**Kick-off: sword-shaped toy quadcopter**

Our fantasy toy range sells swords and flying toys separately. The sales team wants one product that is both: a small radio-controlled quadcopter that reads as a sword from across a room, for children flying at home and outdoors in calm, dry weather. We plan 100,000 a year, in two colour versions that share all their parts.

**Needs**
- Size: fits a packing insert of 400 × 210 × 45 mm, ready to fly.
- Flying mass: 55 g.
- Supply: one 3.7 V rechargeable cell. Hover takes 13 W and lasts 0.09 h, a little over five minutes.
- Lift: full throttle gives at least 1.5 times the flying weight at 3.7 V.
- It holds its height with the sticks released.
- Control at 20 m over 2.4 GHz. The hand controller is another team's project.
- Coloured lights show which way the sword lies.

**Use and abuse**
- It will hit walls in level flight; no propeller may touch first.
- It must fly on after a 1 m fall onto a hard floor, in any attitude.
- It will be tested to EN 71-1 and EN 62115. Treat touching a propeller and blocking a motor as the first cases.

**Interfaces**
- The battery charges outside the aircraft on our existing USB lead, which takes a keyed two-pole BT2.0 plug at 2.0 mm pitch. The user changes batteries without tools.

**Cost**
- Works cost of at most 9 dollars for the aircraft with its battery, without controller, charging lead and box.

Layout, materials, processes and suppliers are open. Please come back with a concept, the sums behind it, and a plain list of what it doesn't meet.

---

## What has to be lifted, and what will hit it

At 55 g each rotor carries 14 g in hover and must reach 21 g. The other load cases are a touched propeller, a blocked motor, a level bump, and a 1 m fall in any attitude, also on the tip or upside down. The outside should therefore be soft, while the motors need a stiff carrier.

## Fitting four rotors into a sword

| Choice | Taken | Alternative | Why it loses |
|---|---|---|---|
| Rotor layout | Plus: two on the long axis, one in each guard wing | X | Two 57 mm holes side by side need a blade over 120 mm wide; it stops looking like a sword |
| Motors | Brushed coreless, direct drive | Brushless | Four three-phase controllers work against the 9 dollar aim |
| Airframe | Foam body clamped to a plastic frame | One thin plastic shell | Its hard edges take every bump |
| Foam | Pressed, 150 g/l, cored | Steam-moulded beads, 30 g/l, solid | Lighter, but needs a steam chest and fill guns; I gave up mass for simpler tooling, and with it the 55 g |

The long-axis rotors stand 65 mm from the centre and the side ones 53 mm. Propellers of 48 mm turn over holes of 56 mm in front and 57 mm elsewhere. Every propeller disc lies at least 11 mm inside the foam outline in plan, so a wall meets foam first.

The foam is thicker along the axis, so the front and rear motors stand 8.5 mm higher. Two propellers of each hand cancel their torques. Speed differences give pitch, roll and yaw, without control surfaces.

## Lift from one small cell

I estimate 27 g of thrust for 1.2 mN m at 32,000 rpm; this needs a thrust test. The aircraft comes out at 63 g, so hover takes 15.7 g a rotor:

- Speed: 32,000 × √(15.7/27) = 24,400 rpm.
- Torque: 1.2 × 15.7/27 = 0.7 mN m.
- Current: 0.7/0.56 + 0.17 = 1.4 A, the full rating of the 7 × 20 mm motor.

The board's limit of 2.1 A a motor sets full throttle at 3.7 V: 27 × 0.56 × (2.1 − 0.17)/1.2 = 24 g a rotor, or 4 × 24/63 = 1.5 times the weight. The motor's own bushes carry the propeller, with no reducer.

Pulsed drive brings the battery current in hover to 3.5 A, which is 13 W. A 350 mAh cell lasts 0.35/3.5 = 0.10 h to empty.

A blocked motor would draw about 7 A. The board limits each motor to 2.1 A, under the 2.5 A of its plug, and stops all four after 0.2 s of stall. A shorted MOSFET would bypass this and leave 7 A on that plug, so a fuse for each motor has to be worked out before release.

## Holding the motors and hiding their leads

The frame is a 62 × 32 mm tray with four arms, 5 mm wide and 6 mm deep. The arms' walls run through the tray and cross there. I estimate that 1 N at a motor moves it 0.7 mm on a long arm and 0.5 mm on a side arm, to be tested; full thrust is 0.024 × 9.81 = 0.24 N.

Each motor is pressed into its holder from above, onto a ledge that takes propeller fitting and upside-down landings. Three crush ribs on a 6.75 mm circle grip the 7 mm can. The plug is 5.1 mm across its diagonal, so it passes through the 5.2 mm bore of the hollow foot, with only 0.1 mm to spare; if moulded samples bind, the bore must grow.

The leads run back under the arms. Clips with a 1.3 mm gap pinch each pair of 0.7 mm leads.

## A battery that a child can change

The 33 × 20 × 8 mm cell slides into a tub under the frame from the rear. The tub leaves 0.8 mm in length and height and 1 mm in width, so a cell that has swollen a tenth in thickness just fits, with no play left. A springy tongue locks it, and a finger pushes it out through a gap in the front wall.

The battery socket hangs on its own leads, clamped between frame and tray. The clamp is there to keep a stray pull off the board. It squeezes the 1.4 mm leads by only 0.1 mm, so its hold needs a pull test, and a deeper squeeze if they slip.

## Electronics in the pod

One 49 × 25 mm board carries processor, inertial sensor, barometer, radio and four motor stages. The barometer holds height, under a foam pad that keeps off light and draught. The aerial is a 31 mm quarter-wave wire under the plastic cover. A green lamp marks the tip, a red one the pommel and blue ones the sides; with two green ones, tip and pommel would look alike.

## Made 100,000 times

| Piece | Material | Process | What it asks of the shape |
|---|---|---|---|
| Sword body | Foam | Pressed in a heated two-plate tool | 2° draft outside, 1° in the cores, skin of 3.05 mm |
| Frame | PP | Injection moulding | No undercuts; holders and posts formed by straight pins |
| Pod cover | PP | Injection moulding | Parting at the rim, 0.75 mm walls |
| Belly tray | PP | Injection moulding | Battery bay open at the top, so no slide |
| Propellers, two hands | PP | Injection moulding | Trailing edge no thinner than 0.7 mm |
| Flight board | FR4 | Etched and populated | Plugs, switch and lamps below, chips on top |
| Barometer pad | Foam | Die cutting | Flat, with rounded corners |

Motors, cell, connectors, switch, lamps and chips are bought. All ten screws are the same 1.7 × 5 mm thread-forming type. The colour versions differ only in print on the foam.

## Putting it together and taking it apart

1. Press the motors into the frame, then screw on the tested board.
2. Turn the frame over, clip in the leads, plug in the motors, lay in the battery leads and screw on the belly tray.
3. Turn it back, lower the foam over the posts and screw on the pod cover. The cover presses 0.6 mm into the foam and clamps it.
4. Press on the propellers, slide in the battery and plug it in.

For service, four screws free the cover, and the foam lifts off over the propellers. The rotor guards still to come must allow this, and the pressing-on of the propellers.

## Against the brief

| Target | Verdict |
|---|---|
| 400 × 210 × 45 mm | Met as drawn: 361 × 188 × 40 mm; to be checked with guards, which have 5 mm above the front and rear hubs |
| 55 g | **Missed**: about 63 g (bought parts 26.5, foam 22, PP 12, board 2) |
| 13 W in hover | To be tested: 3.5 × 3.7 = 13 W, no margin |
| 0.09 h | To be tested: uses 90% of the charge |
| 1.5 times the weight | To be tested: 1.5 estimated at 2.1 A a motor, without guards |
| Height hold, 20 m range | To be tested |
| Lights | To be tested: green toward the tip, red toward the pommel, blue across, but they shine into the rotor holes, where foam hides them from the side; if the glow is too weak, the lamps must move outward |
| Bump in level flight | Met: propellers at least 11 mm inside the outline |
| 1 m fall | To be tested |
| EN 71-1, EN 62115 | **Missed** as drawn: fingers reach the blades; the rest is to be tested with guards and motor fuses in place |
| BT2.0 plug, no tools | Met |
| Shared parts | Met, apart from the print on the foam |
| 9 dollars | Not costed; brushed motors, moulds without slides and one screw size serve it, but steam tooling for the body and the added guards work against it |

Weak spots:

- **Mass.** The foam causes the miss. Solid bead foam would weigh about 0.36 l × 30 g/l = 11 g and bring the aircraft to 52 g, at the price of steam tooling. The body must go over to it. Still to be worked out are the room inside it for frame, board and leads, and the cost of its tool.
- **Motor heat.** Hover sits on the motor's rating. Slots in the holders cool the cans, but there is no reserve. The lighter body must bring it: at 55 g hover would take 0.61/0.56 + 0.17 = 1.26 A. The cans' temperature must then be measured with guards on, as these cost thrust.
- **Open blades.** They turn about level with the wings' upper face, and in front 4 to 7 mm above the sword's blade. The outline protects them from walls, not from fingers. Each rotor needs a guard that keeps fingers out from above, below and the side; its mesh and loss of thrust have to be tested, within the 3 g that bead foam leaves.
- **Upside-down landings.** The front and rear hubs are level with the cover's top, so they take part of the blow. Guards above them will meet the floor first, and must not be driven into the blades.
- **Battery connector.** It is rated 9 A continuous, and at 2.3 A a motor full throttle would draw 9.3 A. The limit of 2.1 A makes that 4 × 2.1 + 0.1 = 8.5 A, but leaves the lift no reserve: with 3 g of guards on the pressed body it would fall to 4 × 24/66 = 1.45 times the weight.

The model that follows has no bead foam body, rotor guards or motor fuses yet. All must be in before release, and the aircraft weighed, costed and tested with them.

design.py (build123d, millimetres) builds the pieces and their assembly, and ends with product, the parts list, where each made piece names the folder of its shop programs. Its other words: bodies: what moves as one, the first standing still; joins: how the copies of a body hold; joints: a tree, each at 0 in the pose drawn; after: joints that move first; holds_by: the pair that keeps a setting, or hand, or load; lifted: off the floor for this move; cables: drawn only; order: each copy with the way it comes from, and how far; show: about six seconds of the product at work; comes_out: pulls right out; limbs: a latch, tab or flap that bends as part of its piece; yearly: how many are made in a year; spec: the ratings, loads, sizes and flows of such a product; drives: what moves each axis; balances: it walks, flies, swims or balances. Part 1 of 2:

FILE: design.py
import functools
import math

from build123d import *


# The aircraft alone: its colours are prints on one moulding, and its hand controller is a separate unit.

# ---- Rotor cross. Sizes run x toward the tip and y to the left, from the floor under the feet; the whole stands turned by HEADING
HEADING = -90
LONG_ARM, SIDE_ARM = 65, 53
LONG_MOTOR_Z, SIDE_MOTOR_Z = 32, 23.5  # top of the can: the front and rear rotors stand higher
FRONT_DUCT_D, DUCT_D = 56, 57
# name: (bearing of the arm, its length, top of the can, radius of the lamp's flange, 1 for anticlockwise from above)
ROTORS = {"front": (0, LONG_ARM, LONG_MOTOR_Z, 36, -1), "right": (270, SIDE_ARM, SIDE_MOTOR_Z, 24, 1),
          "rear": (180, LONG_ARM, LONG_MOTOR_Z, 36, -1), "left": (90, SIDE_ARM, SIDE_MOTOR_Z, 24, 1)}

# ---- Sword body. An outline is its left half: (x, y, corner radius). A facet is (x, y, height there, rise along x, rise along y).
# Heights count from the parting plane
MID_Z, FOAM_DRAFT, FORM_H = 23.5, 2, 20
FOAM_EDGE_R, DETAIL_R, CREASE_R = 1.3, 0.5, 4
WING, WING_H = [(92, 32, 0), (53.5, 38.5, 2), (16.5, 95, 5), (-44.5, 77.5, 5), (-52, 45, 0)], 4.5
FIN, FIN_H = [(-42, 64, 0), (-71, 55.5, 4), (-87, 32, 0), (-42, 32, 0)], 4
FIN_GROOVE, FIN_GROOVE_DEEP = [(-51, 57.5), (-68.5, 52.5), (-78, 38.5), (-74.5, 39.5), (-66.5, 49.5), (-52, 54)], 1.2
BLADE = [(191, 0, 5), (158, 25, 6), (98, 39.5, 5), (84.5, 28.5, 2), (53, 32.5, 2), (44, 39, 3), (26, 54, 3), (10, 40, 3)]
BLADE_FACETS = [(98, 0, 8.8, -0.018, -0.09)]
SHOULDER = [(62, 22, 0), (50, 32, 0), (25, 50, 0), (10, 38, 0)]
SHOULDER_FACETS = [(45, 19, 10.2, -0.2, -0.21), (0, 0, 11, 0, 0)]
PAD = [(37.5, 24, 0), (44.5, 39, 1.5), (26, 55, 0), (14, 42, 0), (14, 24, 0)]
PAD_FACETS = [(38, 27.5, 11, -0.13, -0.24), (0, 0, 12, 0, 0)]
TERRACE, TERRACE_H = [(50, 12, 0), (39, 25.5, 4), (12, 34.5, 0)], 13
SPINE = [(47, 9, 3), (35.5, 23.5, 6), (12, 32, 3), (-20, 59.5, 3), (-83, 35.5, 20), (-123, 27.5, 3)]
SPINE_FACETS = [(0, 0, 16.5, 0, 0), (-108, 0, 10.1, 0.11, 0), (-120, 27, 3.8, 0.133, -0.305)]
GUTTER = [(0, 16.1), (9, 15.6), (17, 14.2), (20, 15.4), (30, 16.7)]  # (y, height): the dip along each side of the pod cover
GRIP_BANDS = [([(-108, 8.5, 2), (-102.5, 14, 2), (-101, 31.9, 0), (-127, 26.7, 0)], [(-108, 0, 11, 0.09, 0), (-120, 27, 4.7, 0.133, -0.305)]),
              ([(-124, 9.5, 2), (-118, 18, 2), (-117, 28.7, 0), (-156, 20.9, 0)], [(0, 0, 10.5, 0, 0), (-118, 18, 8.6, 0, -0.3)])]
POMMEL = [(-151, 27.5, 2), (-159, 34.5, 3), (-173.5, 29, 3)]
POMMEL_FACETS = [(0, 0, 12, 0, 0), (0, 13.5, 12, 0, -0.3), (-173, 12.5, 11.8, 0.18, -0.39)]
ARMOUR = [(145.5, 30.5, 1.2), (103.5, 40, 1.2), (107, 20.5, 1.2), (118.5, 20, 1.2), (124, 27, 1.2), (140, 23, 1.2)]
ARMOUR_FACETS, ARMOUR_R = [(0, 0, 10.1, 0, -0.085)], 0.7
FIELD, FIELD_DEEP = [(178, 0, 1.5), (134.5, 20.5, 3), (114, 12.5, 1.5), (106, 19.5, 2), (98, 18.5, 2)], 0.9
DIAMOND_RIM, DIAMOND_RISE = [(164, 0, 1.5), (134, 13.5, 2), (104, 0, 1.5)], 0.5
DIAMOND = [(154.5, 0, 0.8), (133.5, 9.5, 0.8), (111.5, 0, 0.8)]
STUD_X, STUD_Y, STUD_D, STUD_H = 104, 12.5, 5.6, 8.4
STUD_BASE_D, STUD_BASE_H = 7.4, 7.3

# ---- The body's underside: its rims mirror the top, down to a sloping plane
KEEL_DEEP, KEEL_SLOPE = 9.8, 0.024
SKIN, DECK, DUCT_WALL, POCKET_DRAFT, POCKET_DEEP = 3.05, 3.3, 3.2, 1, 13
# Outlines of the pockets: those across the body, and the left one of a pair
POCKETS = [[(177, 6.7, 2), (156.7, 22.4, 3), (141.5, 26, 0.5), (141, 28.4, 0.5), (107.5, 36, 0.5), (107, 34.2, 0.5), (99, 35.9, 3), (80, 20, 0)],
           [(58, 24, 0), (51.8, 35.7, 3), (34.9, 61.6, 0.8), (27, 59, 0), (-13, 74, 0), (-17.5, 82.1, 0.8), (-42.1, 75.1, 2), (-45.6, 59.8, 2), (-69.2, 52.9, 2), (-76.9, 41.5, 1.5),
            (-74.7, 35.5, 1), (-82.5, 32.6, 15), (-154.1, 18.3, 2), (-154.1, 26.2, 2), (-159.7, 31, 2), (-170.5, 26.9, 2)]]
WING_POCKET, DIAMOND_WALL = [(15.2, 91.5, 2), (0, 87.1, 0.8), (3, 78, 0), (22, 69, 0), (27, 73.5, 0.8)], [(161.8, 0, 3), (133.5, 12.7, 3), (104, 0, 3)]
# Their roofs: (outline, the facets that it follows, how far under them); across the body, and the left one of a pair
ROOFS = [([(200, 45), (75, 45)], BLADE_FACETS, SKIN + FIELD_DEEP),
         ([(70, 100), (-46, 100)], [(0, 0, WING_H, 0, 0)], SKIN),
         ([(59, 20), (48, 29.2), (25, 45.7), (0, 30)], SHOULDER_FACETS, SKIN),
         ([(46.6, 10.8), (37, 22.6), (12, 31), (-21, 55.3), (-88, 29.3), (-88, 60), (-129, 60)], [(0, 0, TERRACE_H + SKIN - DECK, 0, 0), *SPINE_FACETS[1:]], SKIN),
         ([(-111, 7.5), (-105.5, 13), (-104, 40), (-128, 40)], GRIP_BANDS[0][1], SKIN),
         ([(-127, 8.5), (-121, 17), (-120, 40), (-157, 40)], GRIP_BANDS[1][1], SKIN),
         ([(-154.5, 45), (-180, 45)], POMMEL_FACETS, SKIN)]
SIDE_ROOFS = [([(172, 45), (85, 45), (85, 21), (107, 23), (115, 16.5), (135, 24), (172, 6.5)], BLADE_FACETS, SKIN),
              ([(143, 42), (106.5, 42), (109.7, 23.4), (117, 23.1), (122.8, 30.3), (138, 26.6)], ARMOUR_FACETS, SKIN),
              ([(29, 20.3), (11, 28), (-28, 45), (-46, 20.3)], [(0, 0, 15.3, 0, 0), SPINE_FACETS[2]], SKIN)]
BAY_WALL_Y = 16.3  # a wall on each side of the board runs from duct to duct and stands on the frame
HATCH, ARM_SLOT_Z, FOAM_PLAY = (44, 25), 24.5, 0.4

# ---- Pod cover
COVER, COVER_R, COVER_WALL = (65, 32.6), 3, 0.75
COVER_TOP_Z, COVER_ARCH_R, COVER_RIM_Z = 39.6, 70, 36
FOAM_SQUEEZE = 0.6  # the cover's rim presses so far into the foam
PANEL, PANEL_RISE = (43.5, 13.5), 0.4
POST_X, POST_Y = 28, 12.5
WELL_D, WELL_BOSS_D, WELL_SOCKET = 3.6, 5.6, 0.8

# ---- Thread-forming screws, 1.7 x 5, one size for all
SCREW_D, SCREW_L, SCREW_HEAD_D, SCREW_HEAD_H = 1.7, 5, 3.2, 1.4
PILOT_D, PILOT_DEEP, CLEAR_D, BOSS_D = 1.4, 4.8, 2, 3.6
LEAD_IN = 0.3

# ---- Coreless motor, 7 x 20 with a 1 mm shaft
MOTOR_D, MOTOR_L, SHAFT_D, SHAFT_L = 7, 20, 1, 6
MOTOR_LEAD_R, MOTOR_LEAD_D = 1, 0.7

# ---- Frame
DRAFT, TUBE_DRAFT, WALL = 0.6, 0.85, 0.8
FRAME_TOP_Z, FRAME_FOOT_Z = 20, 14
CRANK = (41.5, 53.5)  # between these radii the long arms climb to their motors
TRAY, TRAY_R = (62, 32), 3
ARM_W, CHANNEL_W, FIN_REACH, FIN_DROP = 5, 3.3, 8.2, 14.3
POST_D, POST_Z, POST_CORE_D, POST_CORE_DEEP = 4, 35.3, 2.2, 10
WINDOW_X, WINDOW_Y, SWITCH_WINDOW = (3, 24), 9.3, (18.5, 11.8)
BELLY_SCREW_X, BELLY_SCREW_Y = 14, 13.6
REST_X, REST_Y, REST_D, DOWEL_D = 9.3, 10.6, 2.4, 1.1
CRADLE_FROM, CRADLE_L = 1.2, 2.2
SHELF_X, SHELF_Y = (3.6, 13), (8.6, -5.2)  # flat shelves on the long beam are the battery's ceiling; the right ones leave the plugs free
# Clips in the channels pinch each pair of leads; their radii by the arm's length
CLIPS, CLIP_GAP, CLIP_H = {LONG_ARM: (25, 39, 55.5), SIDE_ARM: (18, 31, 43.5)}, 1.3, 3
NOTCH_W, NOTCH_H, BRIDGE = 1.8, 1.5, (13, 2.5)  # where the leads leave a channel; a rib on top makes up for the side beam's notches

# ---- Motor holder. Drops count from the can's top
TUBE_D, COLLAR_D, COLLAR_RISE = 9.1, 9.1, 1
BAND_D, BAND_DROP = 9.7, (1.5, 5)
RIB_W, RIB_REACH = 1.8, 5.1
SLOT_W, SLOT_DROP = 2.6, 10
BORE_D, GRIP_RIB_W, GRIP_RIB_L, MOTOR_GRIP = 7.05, 0.5, 15, 0.25  # the bore at its foot; three straight crush ribs in it are so much under the can
LEDGE_T, FOOT_D, FOOT_BORE_D, LEAD_SLOT_W = 1, 6.7, 5.2, 2  # the can stands on a ledge, and the motor's plug passes through the hollow foot

# ---- Battery and belly tray
CELL, CELL_FRONT_X = (33, 20, 8), 15.5
CELL_PLAY = (0.8, 1, 0.8)  # room in the bay for a cell that is over size, or has swollen by a tenth
BELLY_WALL, FLOOR_T, BELLY_REAR_X, TUB_DRAFT = 0.8, 1.2, -26, 1
MOUTH_L, MOUTH_FLARE, MOUTH_DROP, PUSH_W = 5, 2, 1.3, 10
TONGUE_L, TONGUE_W, TONGUE_SLOT = 20, 12, 1
CATCH_H, CATCH_T, TAB_L = 2.2, 1.2, 7.5
KEY = (3, 3.2, 0.6)

# ---- Propeller. Stations: (radius, blade angle, thickness, leading edge, trailing edge)
PROP_D, HUB_D, HUB_H, HUB_GAP, BLADE_Z = 48, 4.4, 6, 2, 3.6
HUB_GRIP = 0.05  # the bore is so much under the shaft: half of what PP stretches before it yields
STATIONS = [(1, 30, 1.2, 1.3, -1.3), (5, 28, 1.1, 2.8, -3.4), (10, 21, 1, 4, -5), (15, 14.5, 0.9, 4.1, -4.7), (20, 11, 0.85, 3.2, -3.3), (22.8, 10, 0.8, 2, -1.8),
            (PROP_D / 2, 9.5, 0.75, 0.6, -0.5)]
STATION_HALF, CAMBER = 6, 0.7
# The blade's section is an aerofoil: (share of the chord behind its round nose, share of the thickness). It ends in a land, the thinnest wall that the mould fills
AEROFOIL, TRAILING_LAND = [(0.02, 0.5), (0.08, 0.85), (0.3, 1), (0.6, 0.95)], 0.7

# ---- Flight board and what is soldered to it
BOARD, BOARD_R, BOARD_T, BOARD_Z = (49, 25), 1.5, 0.8, 24
BOARD_SCREWS = [(19.5, 0.7), (-19.5, 0.7)]
DOWEL_HOLE_D = 1.3
MOTOR_SOCKET_X, MOTOR_SOCKET_Y = {"rear": -14.6, "right": -6.2, "left": 6.2, "front": 14.6}, -7.3
# Connectors: (socket, its mouth, the plug's grip, pitch, pin, hole)
MOTOR_PORT = ((4.25, 3.2, 4.2), (3.3, 2.2, 2.6), (4.25, 2.8, 1.5), 1.25, 0.4, 0.5)  # PicoBlade, 1.25 mm pitch
BATTERY_PORT = ((5.6, 3.2, 7), (4.4, 2.2, 4.5), (5.6, 3.2, 6.5), 2, 0, 1)  # BT2.0, 2.0 mm pitch
# The battery's socket hangs beside the tub on two leads. These are soldered in at the inlet, and clamped in a notch of the frame by the belly tray
INLET_AT, BATTERY_SOCKET_AT, BATTERY_LEAD_D, BATTERY_LEAD_SQUEEZE = (-21.5, -7), (-16, -27, 8), 1.4, 0.1
SWITCH_AT, SWITCH, SWITCH_TRAVEL, LEVER, LEVER_L = (21.3, -7), (4.3, 8.6, 4.7), 2, 2, 10
SWITCH_PINS = [(-4.1, 1.5), (-2, 0.8), (0, 0.8), (2, 0.8), (4.1, 1.5)]  # (place, hole)
LAMP_D, LAMP_FLANGE_D, LAMP_L, LAMP_Z = 3, 3.8, 5.2, 22
LAMP_PITCH, LAMP_LEG, LAMP_LEG_L, LAMP_HOLE_D = 2.54, 0.5, 12.8, 0.8
PIN_TAIL = 0.7
BAROMETER_AT, BAROMETER = (-20.8, 8.5), (2.5, 2, 0.95)
PAD_SIDE, PAD_R, PAD_T = 6, 1, 3
AERIAL_AT, AERIAL_D, AERIAL_RISE, AERIAL_RUN, AERIAL_HOLE_D = (20.5, 7.5), 0.7, 9, 22, 0.8
LEAD_RUN_Z, LEAD_LOW_Z, LEAD_DIP, LEAD_RISE_R = 18.2, 15.1, 2.21, 5.5

ON, UNDER = (Align.CENTER, Align.CENTER, Align.MIN), (Align.CENTER, Align.CENTER, Align.MAX)
OUTWARD = (Align.MIN, Align.CENTER)
LEAN = math.tan(math.radians(TUBE_DRAFT))
CELL_Z = FRAME_FOOT_Z - CELL_PLAY[2] - CELL[2]
BOARD_TOP_Z, BELLY_Z, FLOOR_Z = BOARD_Z + BOARD_T, FRAME_FOOT_Z - BELLY_WALL, CELL_Z - FLOOR_T
LIFT, ARM_DROP = LONG_MOTOR_Z - SIDE_MOTOR_Z, SIDE_MOTOR_Z - FRAME_TOP_Z
CELL_REAR_X = CELL_FRONT_X - CELL[0]
CATCH_X = CELL_REAR_X - CELL_PLAY[0]
TONGUE_ROOT_X, TAB_END_X, LIP_Z = CATCH_X + TONGUE_L, CATCH_X - TAB_L, CELL_Z - MOUTH_DROP


def four(x, y):
    return [(x, y), (-x, y), (-x, -y), (x, -y)]


def along(bearing, radius, across=0, z=0):
    """A point given along and across an arm."""
    return Vector(radius, across, z).rotate(Axis.Z, bearing)


def whole(half):
    """The full outline of a left half."""
    return half + [(x, -y, *rest) for x, y, *rest in half[::-1] if y]


def outline(corners):
    with BuildSketch() as plan:
        Polygon(*[c[:2] for c in corners], align=None)
        for x, y, radius in (c for c in corners if len(c) > 2 and c[2]):
            fillet(plan.vertices().sort_by_distance((x, y, 0))[0], radius)
    return plan.sketch


def top_edges(part, faces):
    """The edges that border so many upward faces: 1 for the rim, 2 for creases."""
    edges = [e for f in part.faces() if f.normal_at().Z > 0.5 for e in f.edges()]
    return [e for e in part.edges() if edges.count(e) == faces]


def circles_at(part, z, diameter):
    """The round edges of that diameter at that height."""
    return [e for e in part.edges().filter_by(GeomType.CIRCLE) if abs(e.arc_center.Z - z) < 0.01 and abs(2 * e.radius - diameter) < 0.02]


def level(height):
    return [(0, 0, height, 0, 0)]


def form(corners, facets, edge_r=FOAM_EDGE_R, lift=0):
    """A raised form on the parting plane: a drafted outline, cut to its facets on both sides, creases and rim rounded."""
    with BuildPart() as raised:
        extrude(outline(corners), amount=FORM_H, taper=FOAM_DRAFT)
        for x, y, h, rise_x, rise_y in facets:
            for side in (1, -1) if rise_y else (1,):
                split(bisect_by=Plane((x, side * y, h + lift), z_dir=(-rise_x, -side * rise_y, 1)), keep=Keep.BOTTOM)
            on_facet = lambda p: abs(h + lift + rise_x * (p.X - x) + rise_y * (abs(p.Y) - y) - p.Z) < 0.001
            if creases := [e for e in top_edges(raised.part, 2) if on_facet(e @ 0.5)]:
                fillet(creases, CREASE_R)
        if edge_r:
            fillet(top_edges(raised.part, 1), edge_r)
    return raised.part


def sword_half():
    """The sword's skin above its parting plane."""
    with BuildPart() as fin:
        add(form(FIN, level(FIN_H)))
        extrude(Pos(Z=FIN_H) * outline(FIN_GROOVE), amount=-FIN_GROOVE_DEEP, taper=15, mode=Mode.SUBTRACT)
    with BuildPart() as stud:
        for diameter, height in ((STUD_BASE_D, STUD_BASE_H), (STUD_D, STUD_H)):
            with BuildSketch():
                Circle(diameter / 2)
            extrude(amount=height, taper=FOAM_DRAFT)
            fillet(stud.edges().sort_by(Axis.Z)[-1], DETAIL_R)
    with BuildPart() as half:
        # Blade, with the sunk field that follows its ridge, the diamond's rim and two studs on round bases
        add(form(whole(BLADE), BLADE_FACETS))
        with BuildPart(mode=Mode.SUBTRACT):
            extrude(Pos(Z=TERRACE_H) * outline(whole(FIELD)), amount=-TERRACE_H, taper=FOAM_DRAFT)
            add(form(whole(BLADE), BLADE_FACETS, 0, -FIELD_DEEP), mode=Mode.SUBTRACT)
        add(form(whole(DIAMOND_RIM), BLADE_FACETS, DETAIL_R, DIAMOND_RISE))
        with Locations((STUD_X, STUD_Y), (STUD_X, -STUD_Y)):
            add(stud.part)
        # Fins, armour plates and pads, left and right
        lefts = [fin.part, form(ARMOUR, ARMOUR_FACETS, ARMOUR_R), form(PAD, PAD_FACETS, DETAIL_R)]
        add(lefts + [left.mirror(Plane.XZ) for left in lefts])
        # Crossguard, and the steps up to the pod
        add(form(whole(WING), level(WING_H)))
        add(form(whole(SHOULDER), SHOULDER_FACETS, 0))
        add(form(whole(TERRACE), level(TERRACE_H)))
        add(form(whole(SPINE), SPINE_FACETS))
        with BuildSketch(Plane.YZ):
            Polygon(*GUTTER, *[(-y, h) for y, h in GUTTER[:0:-1]], align=None)
        extrude(amount=LONG_ARM, both=True, mode=Mode.SUBTRACT)
        # Grip with its two bands, and pommel
        for corners, facets in GRIP_BANDS:
            add(form(whole(corners), facets, DETAIL_R))
        add(form(whole(POMMEL), POMMEL_FACETS))
        # Four ducts and the diamond window
        with BuildSketch():
            with Locations((LONG_ARM, 0)):
                Circle(FRONT_DUCT_D / 2)
            with Locations((-LONG_ARM, 0), (0, SIDE_ARM), (0, -SIDE_ARM)):
                Circle(DUCT_D / 2)
            add(outline(whole(DIAMOND)))
        extrude(amount=FORM_H, taper=-POCKET_DRAFT, mode=Mode.SUBTRACT)
    return half.part


def pocket(corners, facets=(), skin=0):
    """A drafted core from below, which ends a skin's thickness under those facets."""
    with BuildPart() as core:
        extrude(Pos(Z=MID_Z - POCKET_DEEP) * outline(corners), amount=POCKET_DEEP + FORM_H, taper=POCKET_DRAFT)
        for x, y, h, rise_x, rise_y in facets:
            for side in (1, -1) if rise_y else (1,):
                facet = Plane((x, side * y, MID_Z + h), z_dir=(-rise_x, -side * rise_y, 1))
                split(bisect_by=facet.offset(-skin), keep=Keep.BOTTOM)
    return core.part


@functools.cache
def rooms_from_below():
    """The pockets that lighten the body and take frame and board, and a slot for each arm"""
    side_roofs, wing_pocket = [pocket(*roof) for roof in SIDE_ROOFS], pocket(WING_POCKET)
    with BuildPart() as rooms:
        with Locations((0, 0, MID_Z + FIN_H - FIN_GROOVE_DEEP - SKIN)):
            Box(8 * LONG_ARM, 4 * SIDE_ARM, FORM_H, align=UNDER)
        add([pocket(whole(half), facets, skin) for half, facets, skin in ROOFS])
        add(side_roofs + [roof.mirror(Plane.XZ) for roof in side_roofs])
        with BuildPart(mode=Mode.INTERSECT):
            add([pocket(whole(half)) for half in POCKETS] + [wing_pocket, wing_pocket.mirror(Plane.XZ)])
        # Walls stay round the ducts and the diamond, and on both sides of the board
        with BuildSketch(Plane.XY.offset(MID_Z - POCKET_DEEP)):
            with Locations((LONG_ARM, 0)):
                Circle(FRONT_DUCT_D / 2 + DUCT_WALL)
            with Locations((-LONG_ARM, 0), (0, SIDE_ARM), (0, -SIDE_ARM)):
                Circle(DUCT_D / 2 + DUCT_WALL)
            add(outline(whole(DIAMOND_WALL)))
        extrude(amount=POCKET_DEEP + FORM_H, taper=-POCKET_DRAFT, mode=Mode.SUBTRACT)
        with BuildSketch(Plane.XY.offset(FRAME_TOP_Z)), Locations((0, BAY_WALL_Y), (0, -BAY_WALL_Y)):
            Rectangle(LONG_ARM + DUCT_D / 2, DUCT_WALL)
        extrude(amount=FORM_H, taper=-POCKET_DRAFT, mode=Mode.SUBTRACT)
        for size in ((2 * (LONG_ARM - 20), ARM_W + 2 * FOAM_PLAY), (ARM_W + 2 * FOAM_PLAY, 2 * (SIDE_ARM - 20))):
            with BuildSketch(Plane.XY.offset(ARM_SLOT_Z)):
                RectangleRounded(*size, 1)
            extrude(amount=-ARM_SLOT_Z, taper=-POCKET_DRAFT)
    return rooms.part


def rooms_from_above():
    """The pod cover's seat, the hatch under it, and holes for its screw wells"""
    with BuildPart() as rooms:
        with BuildSketch(Plane.XY.offset(COVER_RIM_Z + FOAM_SQUEEZE)):
            RectangleRounded(COVER[0] + 0.2, COVER[1] + 0.2, COVER_R + 0.1)
        extrude(amount=6, taper=-FOAM_DRAFT)
        with BuildSketch(Plane.XY.offset(MID_Z + TERRACE_H - DECK - 0.5)):
            RectangleRounded(*HATCH, TRAY_R)
            with Locations(four(POST_X, POST_Y)):
                Circle(WELL_BOSS_D / 2 + 0.1)
        extrude(amount=10, taper=-FOAM_DRAFT)
    return rooms.part


@functools.cache
def make_sword_body():
    with BuildPart() as body:
        with Locations((0, 0, MID_Z)):
            add(sword_half())
        mirror(about=Plane.XY.offset(MID_Z))
        split(bisect_by=Plane((0, 0, MID_Z - KEEL_DEEP), z_dir=(KEEL_SLOPE, 0, 1)), keep=Keep.TOP)
        add(rooms_from_below(), mode=Mode.SUBTRACT)
        add(rooms_from_above(), mode=Mode.SUBTRACT)
    return body.part


def arched(plan, top_z, taper):
    """A block on the cover's rim level, its top arched across the body."""
    with BuildPart() as block:
        extrude(Pos(Z=COVER_RIM_Z) * plan, amount=6, taper=taper)
        with Locations((0, 0, top_z - COVER_ARCH_R)):
            Cylinder(COVER_ARCH_R, 2 * COVER[0], rotation=(0, 90, 0), mode=Mode.INTERSECT)
    return block.part


def rounded(length, width, radius):
    with BuildSketch() as plan:
        RectangleRounded(length, width, radius)
    return plan.sketch


def cover_room():
    return arched(rounded(COVER[0] - 2 * COVER_WALL, COVER[1] - 2 * COVER_WALL, COVER_R - COVER_WALL), COVER_TOP_Z - COVER_WALL, 1)


def make_pod_cover():
    with BuildPart() as cover:
        add(arched(rounded(*COVER, COVER_R), COVER_TOP_Z, 1))
        fillet(top_edges(cover.part, 1), DETAIL_R)
        add(arched(rounded(*PANEL, 0.8), COVER_TOP_Z + PANEL_RISE, 2))
        add(cover_room(), mode=Mode.SUBTRACT)
        add(arched(rounded(PANEL[0] - 2 * COVER_WALL, PANEL[1] - 2 * COVER_WALL, 0.4), COVER_TOP_Z + PANEL_RISE - COVER_WALL, 2), mode=Mode.SUBTRACT)
        # Four screw wells, each with a socket for its post
        with BuildPart():
            with BuildSketch(Plane.XY.offset(POST_Z - WELL_SOCKET)), Locations(four(POST_X, POST_Y)):
                Circle(WELL_BOSS_D / 2)
            extrude(amount=COVER_RIM_Z - POST_Z + WELL_SOCKET)
            with BuildSketch(Plane.XY.offset(COVER_RIM_Z)):
                with Locations(four(POST_X + 2, POST_Y + 2)):
                    RectangleRounded(WELL_BOSS_D + 4.2, WELL_BOSS_D + 4.2, WELL_BOSS_D / 2 + 0.1)
                RectangleRounded(COVER[0] - COVER_WALL, COVER[1] - COVER_WALL, COVER_R - COVER_WALL / 2, mode=Mode.INTERSECT)
            extrude(amount=4, taper=-1)
            with Locations((0, 0, COVER_TOP_Z - COVER_WALL / 2 - COVER_ARCH_R)):
                Cylinder(COVER_ARCH_R, 2 * COVER[0], rotation=(0, 90, 0), mode=Mode.INTERSECT)
        with BuildSketch(Plane.XY.offset(POST_Z + COVER_WALL)):
            with Locations(four(POST_X, POST_Y)):
                Circle(WELL_D / 2)
        extrude(amount=6, taper=-1, mode=Mode.SUBTRACT)
        with Locations([(x, y, POST_Z) for x, y in four(POST_X, POST_Y)]):
            Cone(POST_D / 2 + 0.1, POST_D / 2 - 0.08, WELL_SOCKET, align=UNDER, mode=Mode.SUBTRACT)
            Cylinder(CLEAR_D / 2, COVER_WALL, align=ON, mode=Mode.SUBTRACT)
    return cover.part


def tube_r(drop, diameter=TUBE_D):
    """The motor holder's outer radius, so far under the can's top. It is widest level with the arm's top face."""
    return diameter / 2 - LEAN * abs(drop - ARM_DROP)


def holder_hollow(motor_z):
    """The drafted bore of a holder, about the can's top: the ledge under the can and the way on through the foot"""
    r, foot_r = BORE_D / 2, FOOT_BORE_D / 2
    with BuildPart() as hollow:
        with BuildSketch(Plane.XZ):
            Polygon((0, -motor_z), (foot_r, -motor_z), (foot_r + LEAN * (motor_z - MOTOR_L), -MOTOR_L), (r, -MOTOR_L),
                    (r + LEAN * (MOTOR_L + COLLAR_RISE), COLLAR_RISE), (0, COLLAR_RISE), align=None)
        revolve(axis=Axis.Z)
    return hollow.part


def holder_tube(motor_z):
    """A ribbed tube with a band and a narrower collar at its top, which ends in a foot on the floor."""
    ledge, foot_r, (upper, lower) = MOTOR_L + LEDGE_T, FOOT_D / 2, BAND_DROP
    with BuildPart() as tube:
        with BuildSketch(Plane.XZ) as profile:
            Polygon((0, -motor_z), (foot_r - LEAD_IN, -motor_z), (foot_r, LEAD_IN - motor_z), (foot_r + LEAN * (motor_z - ledge), -ledge), (tube_r(ledge) - LEAD_IN, -ledge),
                    (tube_r(ledge), LEAD_IN - ledge), (tube_r(lower), -lower), (tube_r(lower, BAND_D), -lower), (BAND_D / 2, -ARM_DROP), (tube_r(upper, BAND_D), -upper),
                    (COLLAR_D / 2 + LEAN * (upper + COLLAR_RISE), -upper), (COLLAR_D / 2, COLLAR_RISE), (0, COLLAR_RISE), align=None)
            fillet(profile.vertices().group_by(Axis.Y)[-1].sort_by(Axis.X)[-1], LEAD_IN)
        revolve(axis=Axis.Z)
        with BuildSketch(Plane.XY.offset(-ARM_DROP)), PolarLocations(RIB_REACH - 0.6, 4, 45):
            Rectangle(1.2, RIB_W)
        extrude(amount=ARM_DROP - FIN_DROP, taper=DRAFT)
        # Three slots let the propeller's wash at the can
        with BuildPart(mode=Mode.SUBTRACT):
            with BuildSketch(Plane.XY.offset(-SLOT_DROP)), PolarLocations(TUBE_D / 2, 3, -90, 270):
                Rectangle(TUBE_D / 2, SLOT_W)
            extrude(amount=SLOT_DROP - ledge, taper=-2 * DRAFT)
            with Locations((0, 0, -MOTOR_L)):
                Cone(foot_r + LEAN * (motor_z - ledge), BORE_D / 2, LEDGE_T, align=UNDER, mode=Mode.SUBTRACT)
        # The leads swing out of the foot through a slit on the arm's side
        with BuildSketch(Plane.XY.offset(-MOTOR_L)):
            Rectangle(TUBE_D, LEAD_SLOT_W, align=(Align.MAX, Align.CENTER))
        extrude(amount=MOTOR_L - motor_z, taper=-2 * DRAFT, mode=Mode.SUBTRACT)
    return tube.part


def grip_ribs():
    """Seat of a 7 mm can: three crush ribs grip it from the ledge up. Their flanks have draft; their crests are straight, with a lead-in"""
    r, top = (MOTOR_D - MOTOR_GRIP) / 2, GRIP_RIB_L - MOTOR_L
    with BuildPart() as ribs:
        with BuildSketch(Plane.XY.offset(-MOTOR_L)), PolarLocations(BORE_D / 2, 3, 60):
            Rectangle(1.4, GRIP_RIB_W)
        extrude(amount=GRIP_RIB_L + 1.5, taper=DRAFT)
        with BuildSketch(Plane.XZ):
            Polygon((0, -MOTOR_L), (r, -MOTOR_L), (r, top), (BORE_D / 2 + WALL / 2, top + 1.5), (0, top + 1.5), align=None)
        revolve(axis=Axis.Z, mode=Mode.SUBTRACT)
    return ribs.part


def under_crank(z, skin=0):
    """All that lies under a face which is level at z and climbs with the long arms, or a skin's thickness under that face."""
    far, shift = 3 * LONG_ARM, skin * math.tan(math.atan2(LIFT, CRANK[1] - CRANK[0]) / 2)
    half = [(far, -far), (far, z + LIFT - skin), (CRANK[1] + shift, z + LIFT - skin), (CRANK[0] + shift, z - skin)]
    with BuildPart() as below:
        with BuildSketch(Plane.XZ):
            Polygon(*half, *[(-x, h) for x, h in half[::-1]], align=None)
        extrude(amount=far, both=True)
    return below.part


def pilot():
    """Drafted hole for a thread-forming screw, down from z = 0, with its lead-in."""
    with BuildPart() as hole:
        with BuildSketch(Plane.XZ):
            Polygon((0, -PILOT_DEEP), (PILOT_D / 2 - 0.09, -PILOT_DEEP), (PILOT_D / 2, -LEAD_IN), (PILOT_D / 2 + LEAD_IN, 0), (0, 0), align=None)
        revolve(axis=Axis.Z)
    return hole.part


def post_cores():
    with BuildPart() as cores:
        with BuildSketch(Plane.XY.offset(FRAME_TOP_Z - WALL)):
            with Locations(four(POST_X, POST_Y)):
                Circle(POST_CORE_D / 2)
        extrude(amount=POST_CORE_DEEP, taper=DRAFT)
    return cores.part


def lead_clip():
    """A web under a channel's roof, with a flared slit that pinches two leads side by side"""
    jaw = (CHANNEL_W - CLIP_GAP) / 2 + 0.2
    with BuildPart() as clip:
        with BuildSketch(), GridLocations(1, CLIP_GAP + jaw, 1, 2):
            Rectangle(WALL + 0.05, jaw)
        extrude(amount=-CLIP_H, taper=2 * DRAFT)
        chamfer(clip.edges().filter_by(Axis.X).group_by(Axis.Z)[0].sort_by(Axis.Y)[1:3], 0.6)
    return clip.part


def make_frame():
    top, roof, foot = (Plane.XY.offset(z) for z in (FRAME_TOP_Z, FRAME_TOP_Z - WALL, FRAME_FOOT_Z))
    depth, beam = FRAME_TOP_Z - FRAME_FOOT_Z, ARM_W / 2
    with BuildPart() as frame:
        # Four arms, each ending in two fins that guide the leads down the holder, and the tray between them
        for bearing, reach, motor_z, *_ in ROTORS.values():
            with BuildSketch(Plane.XY.offset(motor_z - ARM_DROP).rotated((0, 0, bearing))):
                Rectangle(reach - MOTOR_D / 2, ARM_W, align=OUTWARD)
            extrude(amount=-FRAME_TOP_Z, taper=DRAFT)
        add(under_crank(FRAME_TOP_Z), mode=Mode.INTERSECT)
        add(under_crank(FRAME_FOOT_Z), mode=Mode.SUBTRACT)
        for bearing, reach, motor_z, *_ in ROTORS.values():
            with BuildSketch(Plane.XY.offset(motor_z - ARM_DROP).rotated((0, 0, bearing))), Locations((reach - FIN_REACH, 0)):
                Rectangle(FIN_REACH - MOTOR_D / 2 + WALL, ARM_W, align=OUTWARD)
            extrude(amount=ARM_DROP - FIN_DROP, taper=DRAFT)
        with BuildSketch(top):
            RectangleRounded(*TRAY, TRAY_R)
        extrude(amount=-depth, taper=DRAFT)
        # Hollow from below: the tray's four quarters, and a channel in each arm. The arms' walls run right through the tray
        with BuildSketch(roof):
            RectangleRounded(TRAY[0] - 2.2 * WALL, TRAY[1] - 2.2 * WALL, TRAY_R - 1.1 * WALL)
            Rectangle(TRAY[0], ARM_W, mode=Mode.SUBTRACT)
            Rectangle(ARM_W, TRAY[1], mode=Mode.SUBTRACT)
            Rectangle(CHANNEL_W, CHANNEL_W)
        extrude(amount=-depth, taper=-DRAFT, mode=Mode.SUBTRACT)
        with BuildPart(mode=Mode.SUBTRACT):
            for bearing, reach, motor_z, *_ in ROTORS.values():
                with BuildSketch(roof.offset(motor_z - SIDE_MOTOR_Z).rotated((0, 0, bearing))), Locations((beam + 0.1, 0)):
                    Rectangle(reach - beam, CHANNEL_W - 0.1, align=OUTWARD)
                extrude(amount=-FRAME_TOP_Z, taper=-DRAFT)
            add(under_crank(FRAME_TOP_Z, WALL), mode=Mode.INTERSECT)
        # Motor holders, clips for the leads, and a cradle for each lamp
        for bearing, reach, motor_z, lamp_r, _ in ROTORS.values():
            with Locations(Location(along(bearing, reach, 0, motor_z), bearing)):
                add(holder_tube(motor_z))
                add(holder_hollow(motor_z), mode=Mode.SUBTRACT)
                add(grip_ribs())
            with Locations([Location(along(bearing, r, 0, FRAME_TOP_Z - WALL + LIFT * (r > CRANK[1])), bearing) for r in CLIPS[reach]]):
                add(lead_clip())
            with BuildSketch(Plane(along(bearing, lamp_r + CRADLE_FROM, 0, FRAME_TOP_Z), along(bearing, 0, 1), along(bearing, 1))):
                Rectangle(ARM_W - 0.4, LAMP_Z - FRAME_TOP_Z, align=(Align.CENTER, Align.MIN))
                with Locations((0, LAMP_Z - FRAME_TOP_Z)):
                    Circle(LAMP_D / 2 + 0.05, mode=Mode.SUBTRACT)
            extrude(amount=CRADLE_L)
        # Windows for the plugs and the switch, and under them the shelves over the battery
        with BuildSketch(roof):
            with Locations(four(sum(WINDOW_X) / 2, (beam + WINDOW_Y) / 2)):
                RectangleRounded(WINDOW_X[1] - WINDOW_X[0], WINDOW_Y - beam, 0.4)
            with Locations(((SWITCH_WINDOW[0] + WINDOW_X[1]) / 2, -(beam + SWITCH_WINDOW[1]) / 2)):
                RectangleRounded(WINDOW_X[1] - SWITCH_WINDOW[0], SWITCH_WINDOW[1] - beam, 0.4)
        extrude(amount=WALL, taper=DRAFT, mode=Mode.SUBTRACT)
        for y in SHELF_Y:
            wall, root, head = (math.copysign(beam + more, y) for more in (-WALL / 2, 0.07, 0))
            for x in (SHELF_X[0], -SHELF_X[1]):
                with BuildSketch(Plane.YZ.offset(x)):
                    Polygon((wall, FRAME_FOOT_Z), (y, FRAME_FOOT_Z), (y, FRAME_FOOT_Z + WALL), (root, FRAME_FOOT_Z + WALL), (head, FRAME_TOP_Z), (wall, FRAME_TOP_Z), align=None)
                extrude(amount=SHELF_X[1] - SHELF_X[0], dir=(1, 0, 0))
        # Notches in the walls' edges: the leads' ways to their sockets, and the clamp of the battery leads
        with BuildSketch(foot):
            with Locations((MOTOR_SOCKET_X["front"], -beam), (MOTOR_SOCKET_X["rear"], -beam)):
                Rectangle(NOTCH_W, 3 * WALL)
            with Locations((0, MOTOR_SOCKET_Y)):
                Rectangle(ARM_W + WALL, NOTCH_W)
            Rectangle(CLIP_GAP, ARM_W + WALL)
        extrude(amount=NOTCH_H, mode=Mode.SUBTRACT)
        for x in (beam - WALL / 2 - 0.1, WALL / 2 + 0.1 - beam):
            for plane, thick, length in ((top, WALL + 0.05, BRIDGE[0]), (top.offset(BRIDGE[1]), WALL - 0.05, BRIDGE[0] / 3)):
                with BuildSketch(plane), Locations((x, MOTOR_SOCKET_Y)):
                    Rectangle(thick, length)
            loft()
        with BuildSketch(foot), Locations((INLET_AT[0] - BATTERY_LEAD_D / 2, -TRAY[1] / 2)):
            Rectangle(2 * BATTERY_LEAD_D, 3 * WALL)
        extrude(amount=BATTERY_LEAD_D - BATTERY_LEAD_SQUEEZE, mode=Mode.SUBTRACT)
        # Four bosses for the belly tray
        for x, y in four(BELLY_SCREW_X, BELLY_SCREW_Y):
            with BuildSketch(roof), Locations((x, y + math.copysign(0.2, y))):
                RectangleRounded(BOSS_D, BOSS_D + 0.4, 0.4)
            extrude(amount=WALL - depth, taper=DRAFT)
            with Locations(Location((x, y, FRAME_FOOT_Z), (180, 0, 0))):
                add(pilot(), mode=Mode.SUBTRACT)
        # The board stands on two screw bosses and four rests, two of them with a dowel
        with BuildSketch(top):
            with Locations(BOARD_SCREWS):
                Circle(BOSS_D / 2 - 0.1)
            with Locations(four(REST_X, REST_Y)):
                Circle(REST_D / 2)
        extrude(amount=BOARD_Z - FRAME_TOP_Z, taper=DRAFT)
        with Locations((REST_X, REST_Y, BOARD_Z), (-REST_X, REST_Y, BOARD_Z)):
            Cylinder(DOWEL_D / 2, BOARD_T + LEAD_IN, align=ON)
        chamfer(circles_at(frame.part, BOARD_TOP_Z + LEAD_IN, DOWEL_D), LEAD_IN)
        # Four hollow posts rise through the foam to the cover
        with BuildSketch(top), Locations(four(POST_X, POST_Y)):
            Circle(POST_D / 2)
        extrude(amount=POST_Z - FRAME_TOP_Z, taper=DRAFT)
        add(post_cores(), mode=Mode.SUBTRACT)
        with Locations([(x, y, POST_Z) for x, y in four(POST_X, POST_Y)] + [(x, y, BOARD_Z) for x, y in BOARD_SCREWS]):
            add(pilot(), mode=Mode.SUBTRACT)
        with Locations([(x, y, FRAME_TOP_Z) for x, y in BOARD_SCREWS]):
            Cylinder(PILOT_D / 2 + 0.1, WALL, align=UNDER, mode=Mode.SUBTRACT)
    return frame.part


def bay_plan(wall, rear_x):
    """The battery's room at the level of its floor, grown by a wall: its mouth flares toward the rear."""
    side = (CELL[1] + CELL_PLAY[1]) / 2 + wall
    half = [(CELL_FRONT_X + wall, side, 0.5 + wall), (CATCH_X, side, 0), (CATCH_X - MOUTH_L, side + MOUTH_FLARE, 0)]
    return outline(whole(half + [(rear_x, side + MOUTH_FLARE, 0)] * (rear_x < CATCH_X - MOUTH_L)))


def battery_bay():
    """The battery's room from the floor up, drafted, and a gap in its front wall at which a finger pushes the battery out."""
    with BuildPart() as bay:
        with BuildSketch(Plane.XY.offset(CELL_Z)):
            add(bay_plan(0, -TRAY[0]))
            with Locations((CELL_FRONT_X, 0)):
                Rectangle(4 * BELLY_WALL, PUSH_W)
        extrude(amount=FRAME_FOOT_Z - CELL_Z, taper=-TUB_DRAFT)
    return bay.part


def mouth_ramp():
    """The room over the floor's lip, which falls away toward the mouth."""
    with BuildPart() as ramp:
        with BuildSketch(Plane.XZ):
            Polygon((CATCH_X, CELL_Z), (CATCH_X - MOUTH_L, LIP_Z), (-TRAY[0], LIP_Z), (-TRAY[0], CELL_Z), align=None)
        extrude(amount=TRAY[1], both=True)
        extrude(Pos(Z=CELL_Z) * bay_plan(0, -TRAY[0]), amount=-CELL_Z, mode=Mode.INTERSECT)
    return ramp.part


def make_belly_tray():
    """Closes the frame from below, and carries the battery in a tub that hangs clear of the ground"""
    lip_x, lip_under = CATCH_X - MOUTH_L, LIP_Z - BELLY_WALL
    with BuildPart() as belly:
        # Tub: its floor runs out in a falling lip
        with BuildSketch(Plane.XY.offset(BELLY_Z)):
            add(bay_plan(BELLY_WALL + (BELLY_Z - CELL_Z) * math.tan(math.radians(TUB_DRAFT)), lip_x))
        extrude(amount=-BELLY_Z, taper=TUB_DRAFT)
        with BuildSketch(Plane.XZ):
            Polygon((TRAY[0], FLOOR_Z), (CATCH_X, FLOOR_Z), (lip_x, lip_under), (lip_x, 0), (TRAY[0], 0), align=None)
        extrude(amount=TRAY[1], both=True, mode=Mode.SUBTRACT)
        # Plate, with keys that enter three channels and locate it
        plate = whole([(TRAY[0] / 2 - 0.05, TRAY[1] / 2 - 0.05, TRAY_R), (BELLY_REAR_X, TRAY[1] / 2 - 0.05, 1)])
        extrude(Pos(Z=BELLY_Z) * outline(plate), amount=BELLY_WALL, dir=(0, 0, 1))
        for bearing, edge in ((0, TRAY[0] / 2), (90, TRAY[1] / 2), (270, TRAY[1] / 2)):
            with BuildSketch(Plane.XY.offset(FRAME_FOOT_Z).rotated((0, 0, bearing))), Locations((edge - KEY[0], 0)):
                Rectangle(*KEY[:2])
            extrude(amount=KEY[2], taper=20)
        add([battery_bay(), mouth_ramp()], mode=Mode.SUBTRACT)
        # A springy tongue in the floor. Its catch stands square behind the battery; the ramp beyond leads the battery in, and is the tab that frees it
        with BuildSketch(Plane.XY.offset(CELL_Z)), Locations((TONGUE_ROOT_X, 0)):
            RectangleRounded(CELL[0], TONGUE_W + 2 * TONGUE_SLOT, 0.4, align=(Align.MAX, Align.CENTER))
        extrude(amount=-CELL_Z, mode=Mode.SUBTRACT)
        crest = CELL_Z + CATCH_H
        with BuildSketch(Plane.XZ):
            Polygon((TONGUE_ROOT_X, FLOOR_Z), (TONGUE_ROOT_X, CELL_Z), (CATCH_X, CELL_Z), (CATCH_X, crest), (CATCH_X - CATCH_T, crest), (TAB_END_X, LIP_Z), (TAB_END_X, lip_under),
                    (CATCH_X - CATCH_T - 0.1, crest - CATCH_T), (CATCH_X - CATCH_T, FLOOR_Z), align=None)
        extrude(amount=TONGUE_W / 2, both=True)
        # Slot for the switch's lever, and four screw holes
        with BuildSketch(Plane.XY.offset(FRAME_FOOT_Z)), Locations(SWITCH_AT):
            RectangleRounded(LEVER + 1, LEVER + SWITCH_TRAVEL + 1, 0.5)
        extrude(amount=-BELLY_WALL, mode=Mode.SUBTRACT)
        with Locations([(x, y, FRAME_FOOT_Z) for x, y in four(BELLY_SCREW_X, BELLY_SCREW_Y)]):
            Hole(CLEAR_D / 2, BELLY_WALL)
    return belly.part


def camber_point(across, angle, hand, lift=0):
    """A point of a station's camber line, so far toward the leading edge, or one lifted off that line."""
    return hand * across, BLADE_Z + across * math.tan(math.radians(angle)) - CAMBER * (across / STATION_HALF) ** 2 + lift


def propeller(hand):
    """Two twisted, cambered blades on a blind hub; hand 1 turns anticlockwise, seen from above. Two of each hand cancel their torques."""
    shares = [share for share, _ in AEROFOIL] + [1]
    steps = [-math.sqrt(share) for share in shares[::-1]] + [0] + [math.sqrt(share) for share in shares]
    with BuildPart() as blade:
        for radius, angle, thick, nose_y, tail_y in STATIONS:
            depths = [thick * share for _, share in AEROFOIL] + [TRAILING_LAND]
            upper, lower = ([camber_point(nose_y + share * (tail_y - nose_y), angle, hand, side * depth / 2) for share, depth in zip(shares, depths)] for side in (1, -1))
            with BuildSketch(Plane.YZ.offset(radius)):
                with BuildLine():
                    add(Edge.make_spline([*upper[::-1], camber_point(nose_y, angle, hand), *lower], parameters=steps))
                    Line(lower[-1], upper[-1])
                make_face()
        loft()
    bore, deep = (SHAFT_D - HUB_GRIP) / 2, SHAFT_L - HUB_GAP
    with BuildPart() as prop:
        with BuildSketch(Plane.XZ) as profile:
            Polygon((0, deep), (bore, deep), (bore, LEAD_IN), (bore + LEAD_IN, 0), (HUB_D / 2 - 0.1, 0), (HUB_D / 2, BLADE_Z), (HUB_D / 2 - 0.1, HUB_H), (0, HUB_H), align=None)
            fillet(profile.vertices().group_by(Axis.Y)[-1].sort_by(Axis.X)[-1], 0.7)
        revolve(axis=Axis.Z)
        with PolarLocations(0, 2):
            add(blade.part)
    return prop.part


def make_propeller_ccw():
    return propeller(1)


def make_propeller_cw():
    return propeller(-1)


def board_holes():
    """Each hole of the flight board: (x, y, diameter)."""
    holes = [(x, y, CLEAR_D) for x, y in BOARD_SCREWS] + [(side * REST_X, REST_Y, DOWEL_HOLE_D) for side in (1, -1)]
    holes += [(SWITCH_AT[0], SWITCH_AT[1] + y, d) for y, d in SWITCH_PINS] + [(*AERIAL_AT, AERIAL_HOLE_D)]
    for side in (0.5, -0.5):
        holes += [(x + side * MOTOR_PORT[3], MOTOR_SOCKET_Y, MOTOR_PORT[5]) for x in MOTOR_SOCKET_X.values()]
        holes += [(INLET_AT[0], INLET_AT[1] + side * BATTERY_PORT[3], BATTERY_PORT[5])]
        holes += [(*tuple(along(bearing, lamp_r - LAMP_LEG_L, side * LAMP_PITCH))[:2], LAMP_HOLE_D) for bearing, _, _, lamp_r, _ in ROTORS.values()]
    return holes


def make_flight_board():
    with BuildPart() as board:
        with BuildSketch():
            RectangleRounded(*BOARD, BOARD_R)
            for x, y, d in board_holes():
                with Locations((x, y)):
                    Circle(d / 2, mode=Mode.SUBTRACT)
        extrude(amount=BOARD_T)
    return board.part


def make_barometer_pad():
    """Open-cell foam, pressed down over the barometer against light and draught"""
    with BuildPart() as pad:
        extrude(rounded(PAD_SIDE, PAD_SIDE, PAD_R), amount=PAD_T)
    return pad.part


# ---- Bought parts
def make_motor_can():
    """Drawn can with its bushes, magnet and brush cap; the top face is at z = 0."""
    r, bush = MOTOR_D / 2, SHAFT_D / 2 + 0.02
    with BuildPart() as can:
        with BuildSketch(Plane.XZ):
            Polygon((0, -MOTOR_L), (r - 0.2, -MOTOR_L), (r, 0.2 - MOTOR_L), (r, -LEAD_IN), (r - LEAD_IN, 0), (bush, 0), (bush, -15), (2.4, -15), (2.4, -1.2),
                    (3.2, -1.2), (3.2, -17), (bush, -17), (bush, -19), (0, -19), align=None)
        revolve(axis=Axis.Z)
    return can.part


def make_motor_rotor():
    """Shaft and self-supporting coil cup."""
    r = SHAFT_D / 2
    with BuildPart() as rotor:
        with BuildSketch(Plane.XZ):
            Polygon((0, -18.95), (r, -18.95), (r, -16.6), (3, -16.6), (3, -2), (2.6, -2), (2.6, -15.1), (r, -15.1), (r, SHAFT_L - 0.15), (r - 0.15, SHAFT_L), (0, SHAFT_L), align=None)
        revolve(axis=Axis.Z)
    return rotor.part


def make_screw():
    with BuildPart() as screw:
        with BuildSketch(Plane.XZ) as profile:
            Polygon((0, -SCREW_L), (0.15, -SCREW_L), (SCREW_D / 2, 0.8 * SCREW_D - SCREW_L), (SCREW_D / 2, 0), (SCREW_HEAD_D / 2, 0), (SCREW_HEAD_D / 2, SCREW_HEAD_H), (0, SCREW_HEAD_H), align=None)
            fillet(profile.vertices().group_by(Axis.Y)[-1].sort_by(Axis.X)[-1], 0.6)
        revolve(axis=Axis.Z)
        with Locations((0, 0, SCREW_HEAD_H)):
            for turn in (0, 90):
                Box(1.7, 0.4, 0.8, rotation=(0, 0, turn), align=UNDER, mode=Mode.SUBTRACT)
    return screw.part


def nose(mouth, top_z, more=0):
    """A plug's keyed nose: one corner is cut off, so that it enters one way only."""
    length, width = mouth[0] / 2 + more, mouth[1] / 2 + more
    with BuildPart() as block:
        extrude(Pos(Z=top_z) * outline([(-length, -width), (length, -width), (length, width - 0.7), (length - 0.7, width), (-length, width)]), amount=-mouth[2])
    return block.part


def socket(port):
    """Its back is at z = 0. One for the board has two pins there; one for leads has none."""
    size, mouth, _, pitch, pin, _ = port
    with BuildPart() as shell:
        Box(*size, align=UNDER)
        add(nose(mouth, mouth[2] - size[2]), mode=Mode.SUBTRACT)
        chamfer(shell.faces().sort_by(Axis.Z)[0].inner_wires()[0].edges(), 0.2)
        if pin:
            with GridLocations(pitch, 1, 2, 1):
                Cylinder(pin / 2, BOARD_T + PIN_TAIL, align=ON)
    return shell.part

def plug(port):
    size, mouth, grip, *_ = port
    with BuildPart() as shell:
        add(nose(mouth, mouth[2] - size[2], 0.01))
        chamfer(shell.faces().sort_by(Axis.Z)[-1].edges(), 0.2)
        with Locations((0, 0, -size[2])):
            Box(*grip, align=UNDER)
    return shell.part


def slider_block(travel=0, play=0):
    """The switch's slider with its lever, about the middle of the switch."""
    with BuildPart() as slider:
        with Locations((0, 0, 0.5 - SWITCH[2] - play)):
            Box(3 + 2 * play, 4 + travel, 2.5 + 2 * play, align=ON)
        with Locations((0, 0, 1 - SWITCH[2])):
            Box(LEVER + 2 * play, LEVER + travel + 2 * play, LEVER_L + 1, align=UNDER)
    return slider.part


def make_switch_case():
    with BuildPart() as case:
        Box(*SWITCH, align=UNDER)
        add(slider_block(SWITCH_TRAVEL, 0.04), mode=Mode.SUBTRACT)
        for y, _ in SWITCH_PINS:
            with Locations((0, y)):
                Box(0.6, 0.3, BOARD_T + PIN_TAIL, align=ON)
    return case.part


def make_lamp():
    """A 3 mm LED that shines along x, its legs bent up into the board."""
    with BuildPart() as lamp:
        with BuildSketch() as profile:
            Polygon((0, 0), (LAMP_L, 0), (LAMP_L, LAMP_D / 2), (1, LAMP_D / 2), (1, LAMP_FLANGE_D / 2), (0, LAMP_FLANGE_D / 2), align=None)
            fillet(profile.vertices().sort_by_distance((LAMP_L, LAMP_D, 0))[0], LAMP_D / 2 - 0.1)
        revolve(axis=Axis.X)
        half, tip = LAMP_LEG / 2, BOARD_TOP_Z + PIN_TAIL - LAMP_Z
        for side in (0.5, -0.5):
            with BuildSketch(Plane.XZ.offset(side * LAMP_PITCH)):
                add(outline([(0, -half, 0), (0, half, 0), (half - LAMP_LEG_L, half, 0.5), (half - LAMP_LEG_L, tip, 0), (-half - LAMP_LEG_L, tip, 0), (-half - LAMP_LEG_L, -half, 1)]))
            extrude(amount=half, both=True)
    return lamp.part


def make_barometer():
    with BuildPart() as sensor:
        Box(*BAROMETER, align=ON)
    return sensor.part


def make_aerial():
    """A quarter wave of insulated wire, 31 mm, bent to lie under the cover."""
    with BuildPart() as aerial:
        with BuildLine():
            FilletPolyline((0, 0, -PIN_TAIL), (0, 0, BOARD_T + AERIAL_RISE), (-AERIAL_RUN, 0, BOARD_T + AERIAL_RISE), radius=2.5)
        with BuildSketch(Plane.XY.offset(-PIN_TAIL)):
            Circle(AERIAL_D / 2)
        sweep()
    return aerial.part


def make_battery():
    with BuildPart() as cell:
        Box(*CELL, align=(Align.MAX, Align.CENTER, Align.MIN))
        fillet(cell.edges().filter_by(Axis.X), 1.5)
        chamfer(cell.faces().sort_by(Axis.X)[-1].edges(), 0.6)
    return cell.part


def turned(*vector):
    """A point or direction of the aircraft, as it stands."""
    return [round(v, 3) for v in Vector(*vector).rotate(Axis.Z, HEADING)]


def place(x=0, y=0, z=0, turn=0):
    return Location(turned(x, y, z), HEADING + turn)


def on_arm(name, radius, z):
    bearing = ROTORS[name][0]
    return place(*along(bearing, radius, 0, z), bearing)


def on_motor(name, lift=0):
    bearing, reach, motor_z, *_ = ROTORS[name]
    return place(*along(bearing, reach, 0, motor_z + lift), 90)


if __name__ == "__main__":
    can, rotor, screw, lamp = make_motor_can(), make_motor_rotor(), make_screw(), make_lamp()
    cw, ccw = make_propeller_cw(), make_propeller_ccw()
    motor_socket, motor_plug = socket(MOTOR_PORT), plug(MOTOR_PORT)
    motor_ports = [place(MOTOR_SOCKET_X[name], MOTOR_SOCKET_Y, BOARD_Z) for name in ROTORS]
    battery_port = place(*BATTERY_SOCKET_AT, 90) * Rot(X=90)
    assembly = Compound(children=[
        place() * make_frame(),  # Frame-1
        place() * make_sword_body(),  # Sword body-1
        place() * make_pod_cover(),  # Pod cover-1
        place() * make_belly_tray(),  # Belly tray-1
        *[on_motor(name) * can for name in ("front", "rear")],  # Motor can CW
        *[on_motor(name) * rotor for name in ("front", "rear")],  # Motor rotor CW
        *[on_motor(name) * can for name in ("right", "left")],  # Motor can CCW
        *[on_motor(name) * rotor for name in ("right", "left")],  # Motor rotor CCW
        *[on_motor(name, HUB_GAP) * cw for name in ("front", "rear")],  # Propeller CW
        *[on_motor(name, HUB_GAP) * ccw for name in ("right", "left")],  # Propeller CCW
        place(0, 0, BOARD_Z) * make_flight_board(),  # Flight board-1
        place(*BAROMETER_AT, BOARD_TOP_Z) * make_barometer(),  # Barometer-1
        place(*BAROMETER_AT, BOARD_TOP_Z) * make_barometer_pad(),  # Barometer pad-1
        place(*AERIAL_AT, BOARD_Z) * make_aerial(),  # Aerial-1
        on_arm("front", ROTORS["front"][3], LAMP_Z) * lamp,  # Green lamp-1
        on_arm("rear", ROTORS["rear"][3], LAMP_Z) * lamp,  # Red lamp-1
        *[on_arm(name, ROTORS[name][3], LAMP_Z) * lamp for name in ("right", "left")],  # Blue lamp
        *[port * motor_socket for port in motor_ports],  # Motor socket
        *[port * motor_plug for port in motor_ports],  # Motor plug
        battery_port * socket(BATTERY_PORT),  # Battery socket-1
        battery_port * plug(BATTERY_PORT),  # Battery plug-1
        place(*SWITCH_AT, BOARD_Z) * make_switch_case(),  # Switch case-1
        place(SWITCH_AT[0], SWITCH_AT[1] + SWITCH_TRAVEL / 2, BOARD_Z) * slider_block(),  # Switch slider-1
        place(CELL_FRONT_X, 0, CELL_Z) * make_battery(),  # Battery-1
        *[place(x, y, POST_Z + COVER_WALL) * screw for x, y in four(POST_X, POST_Y)],  # Screw
        *[place(x, y, BOARD_TOP_Z) * screw for x, y in BOARD_SCREWS],  # Screw
        *[place(x, y, BELLY_Z) * Rot(X=180) * screw for x, y in four(BELLY_SCREW_X, BELLY_SCREW_Y)],  # Screw
    ])


def copies(piece, *numbers):
    return [f"{piece}-{n}" for n in numbers]


def lead(d, finish, corners, first="frame", last="frame"):
    """A wire in straight runs from corner to corner, bent at a little over three diameters."""
    corners, radius = [Vector(c) for c in corners], 3.15 * d
    ways = [(b - a).normalized() for a, b in zip(corners, corners[1:])]
    points = [(corners[0], ways[0])]
    for corner, before, after in zip(corners[1:], ways, ways[1:]):
        back = radius * math.tan(math.radians(before.get_angle(after)) / 2)
        points += [p for p in ((corner - before * back, before), (corner + after * back, after)) if (p[0] - points[-1][0]).length > 0.5 and (p[0] - corners[-1]).length > 0.5]
    points.append((corners[-1], ways[-1]))
    bodies = [first] * (len(points) // 2) + [last] * (len(points) - len(points) // 2)
    return {"d": d, "finish": finish, "through": [[body, turned(at), turned(way)] for body, (at, way) in zip(bodies, points)]}


def motor_lead(name, side):
    """Down from the motor's end cap, out of the foot, up between the fins, through the clips in the arm's channel, out by a notch and up into the plug.
    All four motors are wired alike, side -1 being plus on pin 1: the motor's own hand sets the way it turns."""
    bearing, reach, motor_z, _, hand = ROTORS[name]
    across, socket_x, pin_x = side * MOTOR_LEAD_D / 2, MOTOR_SOCKET_X[name], MOTOR_SOCKET_X[name] - side * MOTOR_PORT[3] / 2
    cap_z, run_z, clip_r = motor_z - MOTOR_L, LEAD_RUN_Z + motor_z - SIDE_MOTOR_Z, CLIPS[reach][0]
    way = [(reach - MOTOR_LEAD_R, cap_z), (reach - MOTOR_LEAD_R, cap_z - LEAD_DIP), (reach - LEAD_RISE_R, cap_z - LEAD_DIP), (reach - LEAD_RISE_R, run_z)]
    if reach == LONG_ARM:
        way += [(CRANK[1], run_z), (CRANK[0], LEAD_RUN_Z)]
    corners = [along(bearing, r, across, z) for r, z in way + [(clip_r - 1, LEAD_RUN_Z), (clip_r - 6, LEAD_LOW_Z)]]
    if reach == LONG_ARM:
        corners += [(socket_x - across, y, LEAD_LOW_Z) for y in (corners[-1].Y, MOTOR_SOCKET_Y)]
    else:
        corners += [(x, MOTOR_SOCKET_Y - across, LEAD_LOW_Z) for x in (corners[-1].X, pin_x)]
    corners.append((pin_x, MOTOR_SOCKET_Y, BOARD_Z - MOTOR_PORT[0][2] - MOTOR_PORT[2][2]))
    plus, minus = ("white", "black") if hand > 0 else ("red", "blue")
    return lead(MOTOR_LEAD_D, (plus if side < 0 else minus) + " plastic", corners)


def pigtail(side):
    """Down from the board, out through the clamp in the frame's side, and round in a slack loop into the back of the socket."""
    (x, y), (end_x, end_y, end_z), pole = INLET_AT, BATTERY_SOCKET_AT, side * BATTERY_PORT[3] / 2
    out_x, out_y, z, loop_x = x - BATTERY_LEAD_D * (side > 0), -TRAY[1] / 2 - 5 - pole, FRAME_FOOT_Z + (BATTERY_LEAD_D - BATTERY_LEAD_SQUEEZE) / 2, end_x + 5.5
    corners = [(x, y + pole, BOARD_Z), (out_x, y + pole, z), (out_x, out_y, z), (loop_x, out_y, z), (loop_x, end_y - pole, end_z), (end_x, end_y - pole, end_z)]
    return lead(BATTERY_LEAD_D, "red rubber" if side > 0 else "black rubber", corners)
